We want to bring out our own flat pedal for mountain and BMX riders who ride in ordinary flat-soled shoes. The foot can land on either side, so both have to work and both have to grip. Riders weigh up to 100 kg and will stand on one pedal. Please design the left one first; we'll make 100,000 of them a year. It should cost us about €5 to make, because the pair has to sell for around €30. The first run is in our bright green.

It screws into our left crank arm: 9/16 inch x 20 tpi, left-hand thread, right through an eye 12 mm deep. Shops tighten it to 40 N m with a normal 15 mm pedal spanner. Give the shoe at least 80 mm each way across the middle. Keep the pedal under 32 mm thick over everything, and no more than 125 mm out from the crank's face, or it will hit the ground in corners. 250 g is the most I'd accept for one pedal. It has to pass the static test, 1,500 N at the middle of the tread, with nothing breaking. It lives in mud, rain and jet-washing, so mud should fall out of it and grit should stay out of whatever turns. It should spin freely with no more than 0.1 mm of end play, and a bike shop must be able to take up the play again after a season, with hand tools.

We assemble and pack in house, and have presses, lathes and mills. Within an hour's drive there are people for plastics, rubber, castings, forgings, sheet metal, extrusions, heat treatment, grinding, plating, anodising and paint, and we buy standard hardware from the usual catalogues.

**Design reasoning**

**Sixty millimetres out from the crank**

The whole pedal hangs from one threaded hole, so I start with the bending. If the middle of the tread is 59.5 mm from the crank's face, the 1,500 N test load puts about 90 N m into the spindle's root. The rider's 1,000 N puts in two thirds of that, over and over.

The first choice is where the bearings go. I could put both close to the crank and let the platform overhang. With rows 30 mm apart, the outer one would carry 1,500 x 39.4 / 30 = 1,970 N. Spreading them 74.4 mm apart, one at each end of the platform, puts the load between them: 795 N on the outer row and 705 N on the crank-end row. The pedal then reaches 110 mm from the crank's face, inside the 125 allowed, so I spread them.

**Bearings that can be adjusted**

Cartridge bearings would fit. One with a 12 mm bore is 21 mm outside and one with a 6 mm bore 19 or less, which a 32 mm pedal can house. But wear in a cartridge can't be taken up, and two of them with their retainers cost more than loose balls. Plain bushes are cheap, but their wear can't be taken up either. Cup-and-cone bearings suit the service requirement: one screwed cone sets the play of both rows.

I use bought 3.175 mm balls. The pitch circles, 14.7 mm at the crank end and 11.6 mm at the outer end, hold 14 and 11 with no cage. The rows face opposite ways at 50 degrees, a little less once the cups are pressed in, so together they locate the platform in both directions. The crank-end row runs directly on the spindle, which saves a piece.

The cups are drawn from 0.8 mm case-hardening steel strip and hardened. They are not ground, again for cost. Each is 0.06 mm tight in the body, and thrust always pushes it toward its shoulder.

The cone is cold formed, tapped M6 x 0.75, hardened and ground on its track. A loaded spindle bends, and the balls then bear nearer the cone's nose, so the nose runs on 0.95 mm past the ball centres. A keyed washer sits between cone and locknut so that tightening the nut can't drag the cone round. The cone is 12 mm across flats and the nut 10; the nut is bought, but in this fine pitch it may have to be ordered specially. The nut's corners measure 11.55 mm, so a thin 12 mm tube spanner passes over the nut and holds the cone. Its bore must widen to about 14 mm behind the hexagon, so that a 10 mm one can turn inside it.

**The spindle**

This is 16MnCr5, cold forged from wire, with both threads rolled. It is then case-hardened, ground on the ball track and painted black. At the relief behind the crank thread the diameter is 12.6 mm, and 1,500 N x 60.5 mm over 196 mm³ gives 460 MPa. Tightening to 40 N m pulls with roughly 40 / (0.2 x 0.0143) = 14 kN, or another 110 MPa. Together that is 570 MPa, too near the 600 or more at which I expect the hardened core to yield, and it leaves out the twist of tightening. The heat treater must confirm the core's strength, or the steel must be a stronger one. A 6 mm key socket in the end stops 3.5 mm short of the relief, so the two don't weaken the same section.

At the ball track it is 11.45 mm thick and sees 795 x 74.4 / 147 = 400 MPa. From there the moment falls steadily toward the outer row, so I taper the shank from 11.5 to 7 mm. The stress stays near 400 MPa to past the middle, and the taper saves about 17 g over a straight bar. The cone's M6 thread takes hold 3.05 mm beyond the outer balls' centres, where little bending is left: 795 x 3.05 / 12.9 = 190 MPa at the root of the spindle's thread.

The collar is 18 mm across, with flats at 14.9 mm for the 15 mm spanner. Fine grooves on its round sides mark a left pedal.

**A platform that two die halves can let go of**

Milling the body means starting from a block of about 103 x 97 x 29 mm, which is 0.78 kg of aluminium, most of it cut away. That can't meet €5. Moulded nylon is cheap, but it creeps, and a pressed-in cup would work loose. At 100,000 a year, pressure die casting in A380 pays for its tool.

The casting decides the shape. I want an open frame, for mass and so that mud falls through: a barrel in the middle, a sloping bar at each end, and rails front and rear. Two rails stacked one above the other on each edge would leave a slot that needs side slides. So I make the section a parallelogram: on each tread one rail stands far out and the other is set back. Every rail can then be reached from the front or the back, and the two die halves form windows and edge slots alone, with 3 degrees of draft. One slide at each end forms the bore and the end slots that lighten the bars.

The core round the shank is an oval of 13.6 x 17 mm at the crank end. A round 17 mm core would break through the barrel's sides, which are only about 8.2 mm from the axis. The seats are bored after casting.

For grip, screwed steel pins would mean 22 tapped holes and 22 screws per pedal. I cast the pins in, 11 to a tread, 4.1 mm thick at the root, 3 mm high and tapered 5 degrees. They can't be replaced when they wear; that is what the price buys. The green is powder coat, because a casting alloy this rich in silicon anodises poorly.

**Keeping the grit out**

At the crank end a nitrile lip seal grips the spindle and wipes the body's 19.8 mm bore. At the outer end a polypropylene cap snaps in on six barbs. The barbs and their recess are ramped, so the cap comes out again for service, and a notch in the body lets a blade under its rim.

**Putting it together**

The bores get narrower going inward, so each cup passes in from its own end:

1. Press both cups into the coated body.
2. Grease the crank-end cup and lay in its 14 balls.
3. Stretch the seal over the spindle, up to the collar, and pass the spindle through from the crank end.
4. Stand it tip up, grease the outer cup and lay in its 11 balls.
5. Run the cone down to light contact and back it off a sixth of a turn, 0.125 mm.
6. Add the washer, hold the cone, and tighten the nut to 6 to 7 N m. This takes up the thread's backlash.
7. Check the play, trim the cone to 0.02 to 0.06 mm, and push in the cap.

**Against the brief**

- **Tread, 80 mm each way across the middle:** met, with 96.7 mm along the spindle and about 90 mm across. The rails are shorter, since the end bars slope.
- **Thickness, 32 mm:** met, 28.6 mm over the pins.
- **Reach, 125 mm:** met, 110 mm.
- **Mass, 250 g:** met. I aimed at 210 g; the pieces add up to about 226.
- **Crank fit:** met. The left-hand 9/16 inch x 20 tpi thread and its relief take 11.5 mm of the 12 mm eye, and the flats suit the spanner.
- **40 N m:** the relief holds tightening alone, at 110 MPa of pull. The collar bears on only about 50 mm² of the crank's face, at some 280 MPa. That must be checked against your crank's alloy, the collar widened if it would dent it, and the joint tested.
- **1,500 N, nothing breaks:** to be tested; the sums I have show no break. At the loosest play I estimate 4,340 MPa on the spindle's ball track, 3% over where denting begins, so the track must hug the balls more closely. The cone's track, with 795 N on 11 balls, is pressed harder still and needs at least the same. If the rails alone take the load, a corner of an end slot may yield locally, at an estimated 180 MPa against 160; it breaks at 320. That corner needs a larger radius.
- **100 kg rider:** 308 MPa at the relief on every stroke, before the notch of its 1 mm corners, which has to be worked in; fatigue to be tested.
- **End play, 0.1 mm:** met, 0.06 mm at most as set.
- **Spins freely:** to be tested, since the seal's lip rubs on the bore.
- **Adjustable by a shop:** not met with a shop's usual tools. It takes a special 12 mm tube spanner, thin and opened out behind its hexagon. Will you supply it to shops? If not, the cone and nut must change.
- **Both sides usable:** met; the treads are the same after half a turn. Grip is to be tested.
- **Mud, water and grit:** to be tested.
- **Green:** drawn in a bright green; the powder needs your colour reference.
- **€5:** not costed; quotes are needed before any tool is ordered. Die casting, cast pins, loose balls and unground cups all serve it.

Two more risks remain. Unground cups scatter by about 0.03 mm, so some will press in tighter than I'd like; the fit must be worked out at 0.09 mm. The end bars are thick beside the cap and may come out porous, so the caster must check how they fill before cutting the die.

design.py (build123d, millimetres) builds the pieces and their assembly, and ends with product, the parts list, where each made piece names the folder of its shop programs. Its other words: bodies: what moves as one, the first standing still; joins: how the copies of a body hold; joints: a tree, each at 0 in the pose drawn; order: each copy with the way it comes from, and how far; show: about six seconds of the product at work; stands: false if it is held, hung or bolted down; mounted: what a wall, door or bench holds; part_of: the larger machine; carries: the load of its use; yearly: how many are made in a year; spec: the ratings, loads, sizes and flows of such a product.

FILE: design.py
"""Left-hand flat bicycle pedal: a die-cast platform on cup-and-cone bearings. Z is the spindle's axis, from its crank end."""
from math import cos, radians, sin, sqrt, tan

from build123d import *


# Platform
BODY_Z0, BODY_Z1 = 24, 120.7
HALF_WIDTH, CORNER_R, END_BLEND_R, EDGE_R = 52.5, 8, 15, 1
END_FLAT, CRANK_SLOPE, CAP_SLOPE = 10.5, 14, 20
TREAD_MID, TREAD_EDGE = 10.5, 11.3  # half thicknesses of the dished treads
CROWN_X, CROWN_Y, CROWN_BLEND_R = 7, 10.8, 20
SIDE_X, SIDE_SLANT, NOSE_X, SIDE_R = 47.5, 30, 51.6, 1.5
BOSS_Y, BOSS_LENGTH = 11.6, 28  # the crown swells round the crank-end bearing
DRAFT, MOUTH_R = 3, 0.6  # the mouths of windows and slots are rounded
# Windows, at the foot of their bevel
BEVEL_Y, BEVEL_ANGLE, BEVEL_BLEND_R, MOUTH_Y = 8.8, 36, 2, 12
BARREL_X, INNER_RAIL_X, OUTER_RAIL_X = 7.7, 34.5, 43.2
WINDOW_Z0, SHOULDER_Z, PEAK_X, PEAK_Z, WINDOW_SLOPE, WINDOW_R = 36, 102.5, 18.7, 109.3, 14, 5
INNER_RAIL_Y, OUTER_RAIL_Y, OUTER_RAIL_SLOPE = 5.6, 7.1, 15
SIDE_SLOT_X, SIDE_SLOT_Z0, SIDE_SLOT_Z1, ROOT_R = 41.8, 40.6, 101, 1.5
END_SLOT_X0, END_SLOT_X1, END_SLOT_Y, END_SLOT_R, END_SLOT_DRAFT = 11.4, 39.8, 5.6, 1.5, 2
CRANK_SLOT_DEPTH, CAP_SLOT_DEPTH = 17, 20
OVAL_Z, OVAL_LENGTH, OVAL_WIDTH, OVAL_FLOOR = 71, 32.5, 9.4, 9.9
# Pins of the front tread; the back tread has the same after half a turn
PIN_D, PIN_HEIGHT, PIN_TAPER, PIN_TIP_R, PIN_ROOT_R = 4.1, 3, 5, 0.7, 0.4
BAR_PINS = [(x, z) for x in (-12.7, 12.7) for z in (31, 113)]
INNER_PINS = [(-39, z) for z in (41.7, 71.4, 98.7)]
OUTER_PINS = [(47.4, z) for z in (40.5, 57.8, 82.5, 101.8)]
RING_D, RING_DEPTH = 4.8, 0.3
PADS_Z, PAD_LENGTH, PAD_R = (59.3, 84.3), 9, 1.2
# The barrel's bore
SEAL_BORE, CAP_BORE, MOUTH_LEAD, SEAT_LEAD = 19.8, 16.7, 0.15, 0.5
CRANK_BORE_X, CRANK_BORE_Y, TIP_BORE, WAIST_Z, BORE_DRAFT = 13.6, 17, 12.5, 99, 1.3  # oval round the shank, for an even wall
CATCH_Z, CATCH_DEPTH, CATCH_LENGTH, CATCH_ANGLE = 115, 0.45, 3, 25  # a recess with sloping walls lets the cap's barbs out again
PRY_WIDTH, PRY_REACH, PRY_DEPTH, PRY_ANGLE = 3, 10, 0.8, 55  # a notch lets a blade under the cap's rim
# Bearings: 1/8 inch balls in angular contact
BALL_D, RACE_R, TRACK_R, CONTACT_ANGLE, END_PLAY = 3.175, 1.8, 1.65, 50, 0.04  # the angle is that of the free cups; it falls when they are pressed in
CUP_WALL, CUP_HEIGHT, CUP_FIT = 0.8, 6.5, 0.06
CRANK_CUP_D, CRANK_CUP_HOLE, CRANK_CUP_Z, CRANK_BALLS = 19.6, 13, 34, 14
OUTER_CUP_D, OUTER_CUP_HOLE, OUTER_CUP_Z, OUTER_BALLS = 16.5, 9.6, 103.5, 11
CUP_CORNER = RACE_R + CUP_WALL
# A ball and the centre of its inner track lie on the line of contact, so far from the centre of the cup's corner
BALL_SHIFT, TRACK_SHIFT = RACE_R - BALL_D / 2, RACE_R + TRACK_R - BALL_D
BALL_DR, BALL_DZ = BALL_SHIFT * cos(radians(CONTACT_ANGLE)), BALL_SHIFT * sin(radians(CONTACT_ANGLE)) - END_PLAY / 4
TRACK_DR, TRACK_DZ = TRACK_SHIFT * cos(radians(CONTACT_ANGLE)), TRACK_SHIFT * sin(radians(CONTACT_ANGLE)) - END_PLAY / 2
CRANK_BALL_R, CRANK_BALL_Z = CRANK_CUP_D / 2 - CUP_CORNER + BALL_DR, CRANK_CUP_Z - CUP_CORNER + BALL_DZ
OUTER_BALL_R, OUTER_BALL_Z = OUTER_CUP_D / 2 - CUP_CORNER + BALL_DR, OUTER_CUP_Z + CUP_CORNER - BALL_DZ
CRANK_TRACK_R, CRANK_TRACK_Z = CRANK_CUP_D / 2 - CUP_CORNER + TRACK_DR, CRANK_CUP_Z - CUP_CORNER + TRACK_DZ
OUTER_TRACK_R, OUTER_TRACK_Z = OUTER_CUP_D / 2 - CUP_CORNER + TRACK_DR, OUTER_CUP_Z + CUP_CORNER - TRACK_DZ
# Spindle
CRANK_THREAD, CRANK_PITCH, CRANK_LENGTH = 14.29, 1.27, 11.5  # 9/16 inch x 20 tpi, left hand, for the pedal eye of a left crank
CRANK_CHAMFER, RELIEF_D, RELIEF_WIDTH, RELIEF_R = 0.7, 12.6, 1.5, 1
COLLAR_D, COLLAR_Z1, COLLAR_CHAMFER, FLATS, FLATS_Z1 = 18, BODY_Z0, 0.4, 14.9, 18.5  # for a 15 mm pedal spanner
GROOVES, GROOVE_STEP, GROOVE_DEPTH = 19, 5, 0.2  # on each round side of the collar: the mark of a left pedal
SOCKET, SOCKET_DEPTH = 6.1, 6.5  # for a 6 mm hexagon key
LAND_D, LAND_LEAD, LAND_LEAD_LENGTH = 15.5, 0.3, 1  # the seal sits here
SHANK_D, SHANK_Z0, SHANK_Z1, NECK_D, NECK_Z0, NECK_Z1 = 11.5, 33, 36, 7, 98, 102.5  # the taper keeps the bending stress even
TIP_THREAD, TIP_PITCH, TIP_Z0, TIP_Z1, TIP_CHAMFER = 6, 0.75, 108.2, 119.1, 0.5  # M6 x 0.75
PILOT_Z0, PILOT_Z1 = 104.5, 107.7  # a plain length reaches into the cone, so that the thread begins where there is little bending
KEYWAY_WIDTH, KEYWAY_FLOOR, KEYWAY_Z0, KEYWAY_RUNOUT_R = 1.8, 1.2, 113.5, 5
# Cone, keyed washer and locknut
CONE_Z0, CONE_Z1, CONE_FLATS = 105, 114, 12  # a thin 12 mm tube spanner passes over nut and washer, and a 10 mm one works inside it
CONE_BORE, CONE_BORE_DEPTH = 6.2, 4  # no thread lies under the ball track
WASHER_D, WASHER_HOLE, WASHER_THICK, TAB_WIDTH, TAB_R, TAB_CORNER_R = 11, 6.1, 1, 1.6, 1.35, 0.4
NUT_FLATS, NUT_HEIGHT = 10, 3  # ISO 4035
# Dust cap
CAP_D, CAP_HEAD, CAP_EDGE_R = 17.6, 0.8, 0.7
CAP_RING_D0, CAP_RING_D1, CAP_RING_DEPTH = 11.4, 14.8, 0.15  # the sunken band of its face
SKIRT_WALL, SKIRT_LENGTH, SKIRT_DRAFT, SKIRT_ROOT_R, CAP_FLOOR = 0.8, 8.5, 0.5, 0.4, 0.2  # the skirt's unslit root fills the bore
BARB_HEIGHT, BARB_LAND, BARB_PRELOAD, SLITS, SLIT_WIDTH, SLIT_LENGTH = 0.32, 0.3, 0.04, 6, 2, 6.8
# Lip seal
SEAL_HUB, SEAL_HEIGHT, SEAL_STRETCH, SEAL_WEB, LIP_Z, LIP_TIP, LIP_FIT = 0.8, 3, 0.4, 1.1, 0.8, 0.4, 0.15

BASE = (Align.CENTER, Align.CENTER, Align.MIN)


def slope(angle):
    return tan(radians(angle))


def tread_y(x):
    return TREAD_MID + (TREAD_EDGE - TREAD_MID) * (abs(x) - CROWN_X) / (SIDE_X - CROWN_X)


def facing_in(y):
    """A plane at y whose normal points into the front tread; its own y is the pedal's -z."""
    return Plane((0, y, 0), (1, 0, 0), (0, 1, 0))


def turned(points, *rounds):
    """A solid about Z from an outline of (radius, z); each of rounds is a corner of it and its radius."""
    with BuildPart() as solid:
        with BuildSketch(Plane.XZ) as outline:
            Polygon(*points, align=None)
            for corner, radius in rounds:
                fillet(outline.vertices().sort_by_distance(corner)[0], radius)
        revolve(axis=Axis.Z)
    return solid.part


def body_section(crown_y):
    """The dished parallelogram seen along the spindle."""
    heel_x = SIDE_X - TREAD_EDGE * slope(SIDE_SLANT)
    knee_x = NOSE_X - 0.3
    half = [(CROWN_X, -TREAD_MID), (NOSE_X, -tread_y(NOSE_X)), (knee_x, (SIDE_X - knee_x) / slope(SIDE_SLANT)), (heel_x, tread_y(heel_x)), (CROWN_X, TREAD_MID)]
    with BuildSketch() as section:
        with BuildLine():
            for s in (1, -1):
                ThreePointArc((-s * CROWN_X, -s * TREAD_MID), (0, -s * crown_y), (s * CROWN_X, -s * TREAD_MID))
                Polyline(*[(s * x, s * y) for x, y in half])
        make_face()
        fillet([v for v in section.vertices() if abs(v.X) > INNER_RAIL_X], SIDE_R)
        fillet([v for v in section.vertices() if abs(v.X) < BARREL_X], CROWN_BLEND_R)
    return section.sketch


def window(rail_x, floor_y):
    """The room of a window from the front tread down to floor_y, between barrel and rail, with its bevelled mouth."""
    top_z = PEAK_Z - (rail_x - PEAK_X) * slope(WINDOW_SLOPE)
    corners = [(BARREL_X, SHOULDER_Z), (PEAK_X, PEAK_Z), (rail_x, top_z), (rail_x, WINDOW_Z0), (BARREL_X, WINDOW_Z0)]
    depth, bevel, inner = MOUTH_Y + floor_y, MOUTH_Y - BEVEL_Y, BARREL_X + WINDOW_R / 2
    with BuildPart() as room:
        with BuildSketch() as outline:
            Polygon(*[(x, OVAL_Z - z) for x, z in corners], align=None)
            fillet(outline.vertices(), WINDOW_R)
        with BuildSketch(Plane.XZ) as wall:
            Polygon((BARREL_X - bevel * slope(BEVEL_ANGLE), 0), (inner, 0), (inner, depth), (BARREL_X + (depth - bevel) * slope(DRAFT), depth), (BARREL_X, bevel), align=None)
            fillet(wall.vertices().sort_by_distance((BARREL_X, bevel))[0], BEVEL_BLEND_R)
        sweep(wall.sketch, outline.wire())
        extrude(offset(outline.sketch, -WINDOW_R / 3, mode=Mode.PRIVATE), amount=depth, dir=(0, 0, 1))
    return facing_in(-MOUTH_Y) * Pos(Y=-OVAL_Z) * room.part


def side_slot():
    """The room between the two rails of the left edge, open toward the front."""
    with BuildPart() as room:
        with BuildSketch():
            with Locations((-SIDE_SLOT_X, -SIDE_SLOT_Z0)):
                Rectangle(15, SIDE_SLOT_Z1 - SIDE_SLOT_Z0, align=Align.MAX)
        extrude(amount=2 * MOUTH_Y, taper=DRAFT)
        split(bisect_by=Plane((-OUTER_RAIL_X, 0, MOUTH_Y + OUTER_RAIL_Y), z_dir=(slope(OUTER_RAIL_SLOPE), 0, -1)))
        fillet(room.faces().sort_by(Axis.Z)[-1].edges().sort_by(SortBy.LENGTH)[:2], ROOT_R)
    return facing_in(-MOUTH_Y) * room.part


def front_windows():
    """The wide and the narrow window that open toward the front."""
    with BuildPart() as wide:
        add(window(OUTER_RAIL_X, INNER_RAIL_Y))
        with BuildSketch(facing_in(-BEVEL_Y + 0.3)):  # pads that carry the two middle pins through the bevel
            with Locations(*[(OUTER_RAIL_X + 0.1, -z) for z in PADS_Z]):
                RectangleRounded(8, PAD_LENGTH, PAD_R, align=(Align.MIN, Align.CENTER))
        extrude(amount=-4, taper=8, mode=Mode.SUBTRACT)
    return [wide.part, window(INNER_RAIL_X, 0).mirror(Plane.YZ)]


def end_slot(depth):
    """A lightening slot of an end bar, from z = 0 upward."""
    lean = END_SLOT_Y * slope(SIDE_SLANT)
    with BuildPart() as room:
        with BuildSketch() as mouth:
            Polygon((END_SLOT_X0, -END_SLOT_Y), (END_SLOT_X1 + lean, -END_SLOT_Y), (END_SLOT_X1 - lean, END_SLOT_Y), (END_SLOT_X0, END_SLOT_Y), align=None)
            fillet(mouth.vertices(), END_SLOT_R)
        extrude(amount=depth, taper=END_SLOT_DRAFT)
    return room.part


def end_slots():
    # The pair on the right of the barrel, the same as on the left after half a turn
    return [Pos(Z=BODY_Z0) * end_slot(CRANK_SLOT_DEPTH), Pos(Z=BODY_Z1) * end_slot(CAP_SLOT_DEPTH).mirror(Plane.XY)]


def on_tread(places):
    return [Plane.XZ.location * Pos(x, z, tread_y(x)) for x, z in places]


def front_pins():
    """Tapered pins; those that stand in no ring are blended into the tread."""
    root, tip = (PIN_D / 2, 0), (PIN_D / 2 - PIN_HEIGHT * slope(PIN_TAPER), PIN_HEIGHT)
    plain = turned([(0, -1), (root[0] + slope(PIN_TAPER), -1), tip, (0, PIN_HEIGHT)], (tip, PIN_TIP_R))
    blended = turned([(0, -1), (root[0] + 0.1, -1), (root[0] + PIN_ROOT_R, -0.1), root, tip, (0, PIN_HEIGHT)], (tip, PIN_TIP_R), (root, PIN_ROOT_R))
    return [place * blended for place in on_tread(BAR_PINS + INNER_PINS)] + [place * plain for place in on_tread(OUTER_PINS)]


def front_recesses():
    """The oval on the barrel, and the rings in which the outer pins stand."""
    with BuildPart() as recesses:
        with BuildSketch(Plane.XZ.offset(OVAL_FLOOR)):
            with Locations((0, OVAL_Z)):
                SlotOverall(OVAL_LENGTH, OVAL_WIDTH, rotation=90)
        extrude(amount=2, taper=-15)
        with Locations(*[place * Pos(Z=-RING_DEPTH) for place in on_tread(OUTER_PINS)]):
            Cone(RING_D / 2, RING_D / 2 + 0.3, 1, align=BASE)
    return list(recesses.solids())


def both_treads(features):
    return [turn * feature for turn in (Rot(Z=0), Rot(Z=180)) for feature in features]


def blank():
    """The platform's outside, before its windows and slots."""
    run = HALF_WIDTH - END_FLAT
    half = [(END_FLAT, BODY_Z0), (HALF_WIDTH, BODY_Z0 + run * slope(CRANK_SLOPE)), (HALF_WIDTH, BODY_Z1 - run * slope(CAP_SLOPE)), (END_FLAT, BODY_Z1)]
    sections = [Pos(Z=z) * body_section(crown_y) for z, crown_y in ((BODY_Z0 - 1, BOSS_Y), (BODY_Z0 + BOSS_LENGTH, CROWN_Y), (BODY_Z1 + 1, CROWN_Y))]
    with BuildPart() as body:
        loft(sections, ruled=True)
        with BuildSketch(Plane.XZ) as outline:
            Polygon(*half, *[(-x, z) for x, z in half[::-1]], align=None)
            fillet([v for v in outline.vertices() if abs(v.X) > INNER_RAIL_X], CORNER_R)
            fillet([v for v in outline.vertices() if abs(v.X) < INNER_RAIL_X], END_BLEND_R)
        extrude(amount=MOUTH_Y, both=True, mode=Mode.INTERSECT)
        fillet(body.edges(Select.NEW), EDGE_R)
    return body.part


def frame():
    """The platform without its bore."""
    outside, slots, windows = blank(), both_treads([*end_slots(), side_slot()]), both_treads(front_windows())
    recesses, pins = both_treads(front_recesses()), both_treads(front_pins())
    with BuildPart() as body:
        add(outside)
        add(slots, mode=Mode.SUBTRACT)
        fillet(body.edges(Select.NEW), MOUTH_R)
        add(windows, mode=Mode.SUBTRACT)
        fillet([edge for edge in body.edges(Select.NEW) if abs(edge.center().Y) > OVAL_FLOOR], MOUTH_R)
        add(recesses, mode=Mode.SUBTRACT)
        add(pins)
        with BuildSketch(Plane.XY.offset(BODY_Z1 - PRY_DEPTH).rotated((0, 0, PRY_ANGLE))):
            RectangleRounded(PRY_REACH, PRY_WIDTH, 1, align=(Align.MIN, Align.CENTER))
        extrude(amount=PRY_DEPTH + 1, taper=-10, mode=Mode.SUBTRACT)
    return body.part


def catch():
    """The recess for the cap's barbs, from its inner end."""
    mouth, floor, ramp = CAP_BORE / 2, CAP_BORE / 2 + CATCH_DEPTH, CATCH_DEPTH / slope(CATCH_ANGLE)
    return [(mouth, CATCH_Z - CATCH_LENGTH), (floor, CATCH_Z - CATCH_LENGTH + ramp), (floor, CATCH_Z - ramp), (mouth, CATCH_Z)]


def barrel_rooms():
    """The cored room round the shank: from each cup's seat to the waist."""
    rooms = []
    for z, outline in ((CRANK_CUP_Z - 1, SlotOverall(CRANK_BORE_Y, CRANK_BORE_X, rotation=90)), (OUTER_CUP_Z + 1, Circle(TIP_BORE / 2))):
        with BuildPart() as room:
            with BuildSketch(Plane.XY.offset(z)):
                add(outline)
            extrude(amount=WAIST_Z - z, taper=BORE_DRAFT)
        rooms.append(room.part)
    return rooms


def seats():
    """The seal's running face, the cup seats, and the cap's seat."""
    crank, outer = ((CRANK_CUP_D - CUP_FIT) / 2, CRANK_CUP_Z), ((OUTER_CUP_D - CUP_FIT) / 2, OUTER_CUP_Z)
    crank_rim, outer_rim, corner = CRANK_CUP_Z - CUP_HEIGHT, OUTER_CUP_Z + CUP_HEIGHT, CUP_CORNER - CUP_FIT / 2
    with BuildPart() as room:
        with BuildSketch(Plane.XZ) as outline:
            Polygon((0, BODY_Z0), (SEAL_BORE / 2 + MOUTH_LEAD, BODY_Z0), (SEAL_BORE / 2, BODY_Z0 + 3 * MOUTH_LEAD), (SEAL_BORE / 2, crank_rim - SEAT_LEAD), (crank[0], crank_rim), crank, (0, CRANK_CUP_Z), align=None)
            Polygon((0, OUTER_CUP_Z), outer, (outer[0], outer_rim), (CAP_BORE / 2, outer_rim + SEAT_LEAD), *catch(), (CAP_BORE / 2, BODY_Z1 - 3 * MOUTH_LEAD), (CAP_BORE / 2 + MOUTH_LEAD, BODY_Z1), (0, BODY_Z1), align=None)
            fillet([outline.vertices().sort_by_distance(seat)[0] for seat in (crank, outer)], corner)
        revolve(axis=Axis.Z)
    return room.part


def make_body():
    solid, rooms = frame(), [*barrel_rooms(), *seats().solids()]
    with BuildPart() as body:
        add(solid)
        add(rooms, mode=Mode.SUBTRACT)
    return body.part


def stem():
    """The spindle's outline from the ball track to the tip's thread."""
    return [(SHANK_D / 2, SHANK_Z0), (SHANK_D / 2, SHANK_Z1), (NECK_D / 2, NECK_Z0), (NECK_D / 2, NECK_Z1), (TIP_THREAD / 2, PILOT_Z0), (TIP_THREAD / 2, PILOT_Z1)]


def groove_angles():
    return [side + GROOVE_STEP * (n - (GROOVES - 1) / 2) for side in (90, 270) for n in range(GROOVES)]


def make_spindle():
    neck, track = (RELIEF_D / 2, CRANK_LENGTH), (CRANK_TRACK_R - TRACK_R, CRANK_TRACK_Z - TRACK_R)
    relief_z, crest, collar, tip = CRANK_LENGTH - RELIEF_WIDTH, CRANK_THREAD / 2, COLLAR_D / 2, TIP_THREAD / 2
    shaft = turned([(0, 0), (crest - CRANK_CHAMFER, 0), (crest, CRANK_CHAMFER), (crest, relief_z - (crest - neck[0])), (neck[0], relief_z), neck,
                    (collar - COLLAR_CHAMFER, CRANK_LENGTH), (collar, CRANK_LENGTH + COLLAR_CHAMFER), (collar, COLLAR_Z1),
                    (LAND_D / 2, COLLAR_Z1), (LAND_D / 2, track[1] - LAND_LEAD_LENGTH), (LAND_D / 2 - LAND_LEAD, track[1]), track, (track[0], CRANK_TRACK_Z + 0.1),
                    *stem(), (tip, TIP_Z1 - TIP_CHAMFER), (tip - TIP_CHAMFER, TIP_Z1), (0, TIP_Z1)],
                   (neck, RELIEF_R), ((neck[0], relief_z), RELIEF_R), (track, TRACK_R))
    with BuildPart() as spindle:
        add(shaft)
        with BuildSketch(Plane.XY.offset(CRANK_LENGTH)):
            with PolarLocations((FLATS + COLLAR_D) / 2, 2):
                Rectangle(COLLAR_D, COLLAR_D)
            with Locations(*[Rot(Z=angle) * Pos(X=collar) for angle in groove_angles()]):
                Rectangle(GROOVE_DEPTH * sqrt(2), GROOVE_DEPTH * sqrt(2), rotation=45)
        extrude(amount=FLATS_Z1 - CRANK_LENGTH, mode=Mode.SUBTRACT)
        with BuildSketch():
            RegularPolygon(SOCKET / 2, 6, major_radius=False)
        extrude(amount=SOCKET_DEPTH, mode=Mode.SUBTRACT)
        with BuildSketch(Plane.XZ):
            with Locations((KEYWAY_FLOOR + KEYWAY_RUNOUT_R, TIP_Z1)):
                SlotCenterToCenter(2 * (TIP_Z1 - KEYWAY_Z0), 2 * KEYWAY_RUNOUT_R, rotation=90)
        extrude(amount=KEYWAY_WIDTH / 2, both=True, mode=Mode.SUBTRACT)
    return spindle.part


def cup(diameter, hole):
    """A drawn cup, its floor on z = 0."""
    outside, inside = (diameter / 2, 0), (diameter / 2 - CUP_WALL, CUP_WALL)
    return turned([(hole / 2, 0), outside, (outside[0], CUP_HEIGHT), (inside[0], CUP_HEIGHT), inside, (hole / 2, CUP_WALL)], (outside, CUP_CORNER), (inside, RACE_R))


def make_crank_cup():
    return cup(CRANK_CUP_D, CRANK_CUP_HOLE)


def make_outer_cup():
    return cup(OUTER_CUP_D, OUTER_CUP_HOLE)


def make_ball():
    with BuildPart() as ball:
        Sphere(BALL_D / 2)
    return ball.part


def make_cone():
    """Its nose on z = 0. The nose runs on past the balls, which bear nearer to it as the spindle bends."""
    height, track = CONE_Z1 - CONE_Z0, (OUTER_TRACK_R, OUTER_TRACK_Z - CONE_Z0)
    with BuildPart() as cone:
        with BuildSketch(Plane.XZ):
            with Locations((TIP_THREAD / 2, 0)):
                Rectangle(CONE_FLATS / 2, height, align=Align.MIN)
            with Locations(track):
                Circle(TRACK_R, mode=Mode.SUBTRACT)
                Rectangle(CONE_FLATS, 2 * TRACK_R, align=(Align.MIN, Align.CENTER), mode=Mode.SUBTRACT)
                Rectangle(2 * TRACK_R, height, align=(Align.CENTER, Align.MAX), mode=Mode.SUBTRACT)
            Rectangle(CONE_BORE / 2, CONE_BORE_DEPTH, align=Align.MIN, mode=Mode.SUBTRACT)
        revolve(axis=Axis.Z)
        with BuildSketch():
            RegularPolygon(CONE_FLATS / 2, 6, major_radius=False)
        extrude(amount=height, mode=Mode.INTERSECT)
    return cone.part

def make_keyed_washer():
    with BuildPart() as washer:
        with BuildSketch():
            Circle(WASHER_D / 2)
            Circle(WASHER_HOLE / 2, mode=Mode.SUBTRACT)
            with Locations((TAB_R, 0)):
                RectangleRounded(2.5, TAB_WIDTH, TAB_CORNER_R, align=(Align.MIN, Align.CENTER))
        extrude(amount=WASHER_THICK)
    return washer.part


def make_locknut():
    corner, face = NUT_FLATS / sqrt(3), NUT_FLATS / 2 - 0.2
    rise = (corner - face) * slope(30)
    ring = turned([(TIP_THREAD / 2, 0), (face, 0), (corner, rise), (corner, NUT_HEIGHT - rise), (face, NUT_HEIGHT), (TIP_THREAD / 2, NUT_HEIGHT)])
    with BuildPart() as nut:
        with BuildSketch():
            RegularPolygon(NUT_FLATS / 2, 6, major_radius=False)
        extrude(amount=NUT_HEIGHT)
        add(ring, mode=Mode.INTERSECT)
    return nut.part


def cap_envelope():
    """The outside of the cap, the underside of its head on z = 0. The barb's ramp presses on the recess's ramp and draws the head down."""
    mouth, rim, foot = CAP_BORE / 2, (CAP_D / 2, CAP_HEAD), CATCH_Z - BODY_Z1 + BARB_PRELOAD / slope(CATCH_ANGLE)
    skirt, crest = mouth + foot * slope(SKIRT_DRAFT), foot - BARB_HEIGHT / slope(CATCH_ANGLE)
    ring = [(CAP_RING_D1 / 2, CAP_HEAD), (CAP_RING_D1 / 2 - 0.2, CAP_HEAD - CAP_RING_DEPTH), (CAP_RING_D0 / 2 + 0.2, CAP_HEAD - CAP_RING_DEPTH), (CAP_RING_D0 / 2, CAP_HEAD)]
    return turned([(0, -SKIRT_LENGTH), (skirt - 0.2, -SKIRT_LENGTH), (mouth + BARB_HEIGHT, crest - BARB_LAND), (mouth + BARB_HEIGHT, crest),
                   (skirt, foot + (mouth - skirt) / slope(CATCH_ANGLE)), (mouth, 0), (CAP_D / 2, 0), rim, *ring, (0, CAP_HEAD)], (rim, CAP_EDGE_R))


def make_dust_cap():
    inside = CAP_BORE / 2 - SKIRT_WALL
    root = (inside - SKIRT_LENGTH * slope(SKIRT_DRAFT), -CAP_FLOOR)
    envelope, hollow = cap_envelope(), turned([(0, -SKIRT_LENGTH), (inside, -SKIRT_LENGTH), root, (0, -CAP_FLOOR)], (root, SKIRT_ROOT_R))
    with BuildPart() as cap:
        add(envelope)
        add(hollow, mode=Mode.SUBTRACT)
        with BuildSketch(Plane.XY.offset(-SKIRT_LENGTH)):  # slits make spring fingers of the skirt
            with PolarLocations(CAP_BORE / 2, SLITS):
                Rectangle(3, SLIT_WIDTH)
        extrude(amount=SLIT_LENGTH, taper=1, mode=Mode.SUBTRACT)
    return cap.part


def make_seal():
    """Drawn free, its foot on z = 0. The hub is stretched over the spindle's land; the lip leans toward the crank, so it sheds dirt and trails on its way into the bore."""
    hole, lip = LAND_D / 2 - SEAL_STRETCH, SEAL_BORE / 2 + LIP_FIT
    hub = LAND_D / 2 + SEAL_HUB
    return turned([(hole, 0), (hub - 0.2, 0), (hub - 0.1, SEAL_HEIGHT - SEAL_WEB), (lip - 0.75, LIP_Z), (lip, LIP_Z), (lip, LIP_Z + LIP_TIP), (hub + 0.2, SEAL_HEIGHT), (hole, SEAL_HEIGHT)])


if __name__ == "__main__":
    ball = make_ball()
    assembly = Compound(children=[
        Location() * make_spindle(),  # Spindle-1
        Location() * make_body(),  # Body-1
        Location((0, 0, CRANK_CUP_Z), (180, 0, 0)) * make_crank_cup(),  # Crank cup-1
        Location((0, 0, OUTER_CUP_Z)) * make_outer_cup(),  # Outer cup-1
        *[Pos(Z=CRANK_BALL_Z) * place * ball for place in PolarLocations(CRANK_BALL_R, CRANK_BALLS)],  # Ball
        *[Pos(Z=OUTER_BALL_Z) * place * ball for place in PolarLocations(OUTER_BALL_R, OUTER_BALLS)],  # Ball
        Location((0, 0, COLLAR_Z1)) * make_seal(),  # Seal-1
        Location((0, 0, CONE_Z0)) * make_cone(),  # Cone-1
        Location((0, 0, CONE_Z1)) * make_keyed_washer(),  # Keyed washer-1
        Location((0, 0, CONE_Z1 + WASHER_THICK)) * make_locknut(),  # Locknut-1
        Location((0, 0, BODY_Z1)) * make_dust_cap(),  # Dust cap-1
    ])

BALLS = [f"Ball-{n + 1}" for n in range(CRANK_BALLS + OUTER_BALLS)]
UP, DOWN = [0, 0, 1], [0, 0, -1]
PINS, RIDER, PROOF = BAR_PINS + INNER_PINS + OUTER_PINS, 1000, 1500


def pin_tip(x, z):
    return [x, -tread_y(x) - PIN_HEIGHT, z]


def tip_thread(male, z0, z1):
    return {"male": male, "d": TIP_THREAD, "pitch": TIP_PITCH, "from": [0, 0, z0], "to": [0, 0, z1]}


product = {
    "name": "Flat bicycle pedal, left",
    "yearly": 100000,
    "part_of": "bicycle",
    "stands": False,
    "mounted": ["Spindle-1"],
    "pieces": {
        "Spindle": {"folder": "spindle", "material": "case-hardening steel 16MnCr5", "finish": "#1e1e20 paint",
                    "threads": [tip_thread(True, TIP_Z0, TIP_Z1),
                                {"male": True, "d": CRANK_THREAD, "pitch": CRANK_PITCH, "left": True, "from": [0, 0, 0], "to": [0, 0, CRANK_LENGTH - RELIEF_WIDTH]}]},
        "Body": {"folder": "body", "material": "aluminium A380", "finish": "#4cbb1c paint"},
        "Crank cup": {"folder": "crank_cup", "material": "case-hardening steel 16MnCr5", "finish": "steel"},
        "Outer cup": {"folder": "outer_cup", "material": "case-hardening steel 16MnCr5", "finish": "steel"},
        "Ball": {"bought": f"BALL {BALL_D}"},  # both rows lie in grade 2 grease, which is not drawn
        "Seal": {"folder": "seal", "material": "rubber NBR", "finish": "black rubber"},
        "Cone": {"folder": "cone", "material": "case-hardening steel 16MnCr5", "finish": "steel", "threads": [tip_thread(False, CONE_BORE_DEPTH, CONE_Z1 - CONE_Z0)]},
        "Keyed washer": {"folder": "keyed_washer", "material": "spring steel", "finish": "blackened steel"},
        "Locknut": {"bought": f"ISO4035 M{TIP_THREAD}x{TIP_PITCH}"},
        "Dust cap": {"folder": "dust_cap", "material": "PP", "finish": "#26262a plastic"},
    },
    "bodies": {"spindle": ["Spindle-1", "Seal-1", "Cone-1", "Keyed washer-1", "Locknut-1"],
               "platform": ["Body-1", "Crank cup-1", "Outer cup-1", "Dust cap-1", *BALLS]},
    "joins": [["Crank cup-1", "Body-1", "press"], ["Outer cup-1", "Body-1", "press"], ["Seal-1", "Spindle-1", "press"], ["Dust cap-1", "Body-1", "snap"]],
    "joints": [{"name": "spin", "type": "hinge", "on": "spindle", "moves": "platform", "at": [0, 0, CRANK_BALL_Z], "axis": UP}],
    "order": [
        {"put": ["Body-1"]},
        {"put": ["Crank cup-1"], "from": DOWN, "travel": 15},
        {"put": ["Outer cup-1"], "from": UP, "travel": 24},
        *[{"put": [ball], "from": DOWN, "travel": 21} for ball in BALLS[:CRANK_BALLS]],
        {"group": "axle", "steps": [{"put": ["Spindle-1"]}, {"put": ["Seal-1"], "from": UP, "travel": 98}]},
        {"put": ["@axle"], "from": DOWN, "travel": 122},
        *[{"put": [ball], "from": UP, "travel": 31} for ball in BALLS[CRANK_BALLS:]],
        {"put": ["Cone-1"], "from": UP, "travel": 36},
        {"put": ["Keyed washer-1"], "from": UP, "travel": 40},
        {"put": ["Locknut-1"], "from": UP, "travel": 44},
        {"put": ["Dust cap-1"], "from": UP, "travel": 56},
    ],
    "show": [{"move": {"spin": -40}, "seconds": 1}, {"move": {"spin": 180}, "seconds": 2}, {"move": {"spin": 720}, "seconds": 3}],
    # The rider's shoe spreads over the tread. The proof load acts through its middle, and each rail bears its pins' share of that on one pin
    "carries": [{"on": ["Body-1"], "newtons": RIDER, "way": [0, 1, 0]}],
    "spec": {"size": [103, 29, 121.5], "grams": 210, "mates": [["Spindle-1", "9/16-20 LH"]],
             "loads": [{"on": "Body-1", "newtons": PROOF, "way": [0, 1, 0], "at": [0, -OVAL_FLOOR, OVAL_Z]},
                       *[{"on": "Body-1", "newtons": round(PROOF * len(rail) / len(PINS)), "way": [0, 1, 0], "at": pin_tip(*rail[1])} for rail in (INNER_PINS, OUTER_PINS)]]},
}
